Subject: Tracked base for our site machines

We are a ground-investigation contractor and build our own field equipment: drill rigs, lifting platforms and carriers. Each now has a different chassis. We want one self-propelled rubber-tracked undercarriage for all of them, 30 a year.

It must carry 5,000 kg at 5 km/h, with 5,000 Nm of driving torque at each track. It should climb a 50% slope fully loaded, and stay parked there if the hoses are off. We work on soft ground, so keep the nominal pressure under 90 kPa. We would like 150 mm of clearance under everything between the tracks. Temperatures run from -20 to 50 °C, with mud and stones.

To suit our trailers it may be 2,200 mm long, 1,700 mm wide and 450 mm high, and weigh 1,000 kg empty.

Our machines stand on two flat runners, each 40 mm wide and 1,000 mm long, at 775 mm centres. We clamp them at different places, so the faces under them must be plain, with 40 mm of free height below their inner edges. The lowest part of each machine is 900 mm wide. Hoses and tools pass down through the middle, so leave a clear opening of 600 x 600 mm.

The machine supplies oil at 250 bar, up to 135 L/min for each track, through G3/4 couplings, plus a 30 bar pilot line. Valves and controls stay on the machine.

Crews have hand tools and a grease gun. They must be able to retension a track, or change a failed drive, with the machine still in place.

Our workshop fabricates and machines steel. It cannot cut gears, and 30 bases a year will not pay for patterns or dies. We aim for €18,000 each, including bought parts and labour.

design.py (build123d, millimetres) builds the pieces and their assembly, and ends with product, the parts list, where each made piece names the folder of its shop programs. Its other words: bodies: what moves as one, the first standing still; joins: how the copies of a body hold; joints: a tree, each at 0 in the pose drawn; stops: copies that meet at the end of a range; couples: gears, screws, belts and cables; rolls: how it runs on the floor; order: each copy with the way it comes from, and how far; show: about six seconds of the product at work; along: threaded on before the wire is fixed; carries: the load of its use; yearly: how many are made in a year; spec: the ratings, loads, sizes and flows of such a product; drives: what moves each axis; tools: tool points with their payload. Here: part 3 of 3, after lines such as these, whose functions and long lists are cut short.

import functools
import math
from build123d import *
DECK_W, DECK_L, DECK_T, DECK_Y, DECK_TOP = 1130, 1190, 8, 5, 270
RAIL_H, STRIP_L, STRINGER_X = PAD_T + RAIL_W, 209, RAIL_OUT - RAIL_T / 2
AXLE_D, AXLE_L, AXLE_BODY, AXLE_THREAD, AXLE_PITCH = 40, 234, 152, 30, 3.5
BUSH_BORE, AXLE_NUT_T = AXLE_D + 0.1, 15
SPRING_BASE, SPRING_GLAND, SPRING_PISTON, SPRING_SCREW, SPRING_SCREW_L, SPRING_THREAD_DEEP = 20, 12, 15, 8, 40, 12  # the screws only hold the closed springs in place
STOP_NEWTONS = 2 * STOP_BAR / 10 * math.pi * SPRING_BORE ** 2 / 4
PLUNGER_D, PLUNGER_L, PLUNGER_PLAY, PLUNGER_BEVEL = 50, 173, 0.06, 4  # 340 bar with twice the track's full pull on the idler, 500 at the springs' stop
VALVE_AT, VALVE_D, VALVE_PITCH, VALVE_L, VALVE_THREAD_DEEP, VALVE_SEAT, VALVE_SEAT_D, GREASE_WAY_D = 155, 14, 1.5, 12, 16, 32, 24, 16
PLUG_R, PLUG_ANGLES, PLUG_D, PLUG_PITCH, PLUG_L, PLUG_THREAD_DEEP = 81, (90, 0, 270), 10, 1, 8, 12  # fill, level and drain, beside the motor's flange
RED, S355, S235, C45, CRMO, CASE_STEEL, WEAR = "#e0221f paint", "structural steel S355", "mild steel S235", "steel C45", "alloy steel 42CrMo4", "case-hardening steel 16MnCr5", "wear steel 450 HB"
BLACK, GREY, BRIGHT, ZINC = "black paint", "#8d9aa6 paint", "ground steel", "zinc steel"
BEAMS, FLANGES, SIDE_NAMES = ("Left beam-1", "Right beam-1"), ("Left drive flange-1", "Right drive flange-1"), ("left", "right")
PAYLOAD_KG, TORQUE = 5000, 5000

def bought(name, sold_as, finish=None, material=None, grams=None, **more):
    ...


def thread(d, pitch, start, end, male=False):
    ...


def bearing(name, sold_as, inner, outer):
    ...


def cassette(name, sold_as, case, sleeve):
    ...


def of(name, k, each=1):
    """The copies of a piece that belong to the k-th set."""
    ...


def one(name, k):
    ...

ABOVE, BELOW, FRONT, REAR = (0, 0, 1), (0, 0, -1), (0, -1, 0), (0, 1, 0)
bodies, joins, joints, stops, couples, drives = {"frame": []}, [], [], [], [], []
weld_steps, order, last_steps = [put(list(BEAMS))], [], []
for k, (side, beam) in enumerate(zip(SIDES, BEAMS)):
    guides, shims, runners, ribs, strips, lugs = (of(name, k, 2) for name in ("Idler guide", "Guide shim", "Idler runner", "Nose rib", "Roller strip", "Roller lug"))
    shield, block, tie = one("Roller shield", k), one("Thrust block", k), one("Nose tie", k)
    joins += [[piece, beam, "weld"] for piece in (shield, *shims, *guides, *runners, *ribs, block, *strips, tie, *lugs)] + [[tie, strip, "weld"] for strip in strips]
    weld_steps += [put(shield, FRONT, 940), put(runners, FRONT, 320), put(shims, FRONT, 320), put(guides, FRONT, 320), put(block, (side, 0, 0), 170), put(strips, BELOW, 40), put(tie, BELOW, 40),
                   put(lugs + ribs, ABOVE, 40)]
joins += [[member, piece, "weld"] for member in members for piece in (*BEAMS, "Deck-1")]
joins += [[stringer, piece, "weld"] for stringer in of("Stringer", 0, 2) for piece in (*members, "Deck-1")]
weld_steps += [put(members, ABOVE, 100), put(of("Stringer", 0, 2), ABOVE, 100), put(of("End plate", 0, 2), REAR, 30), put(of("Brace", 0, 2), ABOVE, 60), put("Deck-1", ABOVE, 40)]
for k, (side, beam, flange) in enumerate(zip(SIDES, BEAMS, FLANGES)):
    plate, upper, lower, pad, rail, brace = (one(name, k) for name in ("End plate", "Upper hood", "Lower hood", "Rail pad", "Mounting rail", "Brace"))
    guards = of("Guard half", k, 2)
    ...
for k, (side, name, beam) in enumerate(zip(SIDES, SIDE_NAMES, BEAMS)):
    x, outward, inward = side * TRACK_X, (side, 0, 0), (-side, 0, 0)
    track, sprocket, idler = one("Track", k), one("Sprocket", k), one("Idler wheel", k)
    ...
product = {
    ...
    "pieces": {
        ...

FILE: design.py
        **bought("Plunger seal", "hydraulic rod seal 50 x 60 x 7, polyurethane u-cup with a built-in acetal back-up ring, 93 shore a, 600 bar", "blue", "TPU", 6),
        **bought("Plunger wiper", "rod wiper 50 x 60 x 5/7, polyurethane in a steel case", "blue", "TPU", 10),
        **bought("Adjuster valve", "track adjuster grease valve M14x1.5, with nipple, check ball, seal ring and bleed groove, 600 bar", "yellow zinc steel", ZINC, 70, threads=[thread(VALVE_D, VALVE_PITCH, 0, -VALVE_L, True)]),
        **bearing("Roller bearing", "taper roller bearing 33006, 30 x 55 x 20", 135, 65),
        **bearing("Upper bearing", "sealed ball bearing 6003-2RS C3, 17 x 35 x 10", 11, 28),
        **bearing("Idler bearing", "taper roller bearing 30308, 40 x 90 x 25.25", 482, 238),
        **bought("Roller circlip", "bore circlip DIN 472 55 x 2", "blackened steel", "spring steel", 9),
        **bought("Upper circlip", "bore circlip DIN 472 35 x 1.5", "blackened steel", "spring steel", 3),
        **bought("Roller shim", "shim rings 45 x 55, hardened steel, DIN 988, pack of 2 mm", BRIGHT, "spring steel", 12),
        **bought("Axle shim", "shim rings 40 x 50, stainless, DIN 988, pack of 2 mm", "bright steel", "stainless steel 304", 11),
        **cassette("Roller seal", "cassette seal for mud 30 x 55 x 12, nbr, three lips on its own stainless sleeve", 35, 28),
        **cassette("Idler seal", "cassette seal for mud 50 x 90 x 13, nbr, three lips on its own stainless sleeve", 100, 75),
        **bought("Upper seal", "rotary shaft seal 17 x 35 x 7, type AS, nbr", "black rubber", "rubber NBR", 10),
        **bought("Motor O-ring", "ORING 124x2"),
        **bought("Oil plug", "taper screw plug DIN906 M10x1, steel, hexagon socket 5, with thread sealant", "blackened steel", S235, 4, threads=[thread(PLUG_D, PLUG_PITCH, 0, -PLUG_L, True)]),
        **bought("Grease nipple", "grease nipple M10x1, DIN 71412 A, straight", "yellow zinc steel", ZINC, 6, threads=[thread(10, 1, 0, -5.5, True)]),
        **bought("Nipple cap", "dust cap for grease nipples DIN 71412, soft plastic", "#c9c23a plastic", "TPE", 2),
        **bought("Axle nut, thread lock", "thin hexagon nut M30, DIN 439", ZINC, ZINC, 110, threads=[thread(AXLE_THREAD, AXLE_PITCH, 0, AXLE_NUT_T)]),
        **bought("Spring bolt, thread lock", f"ISO4762 M{SPRING_SCREW}x{SPRING_SCREW_L}", ZINC),
        **bought("Upper washer", "ISO7089 M8"), **bought("Sprocket washer", "ISO7089 M16"), **bought("Keeper screw, thread lock", "ISO4026 M8x12"),
        **bought("Guide bolt, thread lock", "ISO4017 M12x35"), **bought("Cover bolt, thread lock", "ISO4017 M6x10"), **bought("Roller bolt, thread lock", "ISO4017 M12x35"),
        **bought("Upper bolt, thread lock", "ISO4017 M8x20"), **bought("Idler bolt, thread lock", "ISO4017 M12x40"), **bought("Motor bolt, thread lock", "ISO4017 M12x35", ZINC),
        **bought("Sprocket bolt, thread lock", "ISO4017 M16x50"), **bought("Mount screw, thread lock", "ISO4762 M10x140"),
    },
    "bodies": bodies, "joins": joins, "joints": joints, "stops": stops, "couples": couples, "drives": drives,
    # Supply: oil from the carried machine at two capped G3/4 ports on each motor: 250 bar for the full torque, 135 L/min a side for 5 km/h.
    # A pilot line of 25 bar to each brake's capped port frees it; with no pressure the springs hold 4400 N m a side, where a 65% slope at full load asks 2400.
    # Travel, relief and counterbalance valves, hoses and the stop button belong to that machine; the base has no electric part.
    # Each gearbox is filled with gear oil to its level plug, the wheels are greased for life and the adjusters full of grease; none of it is drawn
    "rolls": {"along": list(FRONT), "wheels": [[f"{name} drive", one("Sprocket", k)] for k, name in enumerate(SIDE_NAMES)]},  # the sprockets reach the floor only through their tracks
    "tools": [{"on": "Deck-1", "at": [0, DECK_Y, DECK_TOP + RAIL_H], "payload_kg": PAYLOAD_KG}],  # the middle of the load, which rests on both rails
    "carries": [{"on": of("Mounting rail", 0, 2), "newtons": round(PAYLOAD_KG * 9.81)}],
    "order": weld_steps + order + last_steps,
    "show": [{"move": {"roll": 900}, "seconds": 3}, {"move": {"roll": 0}, "seconds": 3}],
    "spec": {"grams": 900000,
             "size": [1948, 1500, 373],
             "mates": [[motor, "G3/4"] for motor in of("Hydraulic motor", 0, 2)],
             "use": "vehicle, outdoor", "celsius": [-20, 50],
             "loads": [*[{"joint": f"{name} drive", "newton_metres": TORQUE} for name in SIDE_NAMES],
                       *[{"on": idler, "newtons": round(STOP_NEWTONS, -3), "way": list(REAR)} for idler in of("Idler wheel", 0, 2)],
                       *[{"in": barrel, "bar": round(10 * STOP_NEWTONS / (math.pi * PLUNGER_D ** 2 / 4), -1)} for barrel in of("Adjuster barrel", 0, 2)]]},
}
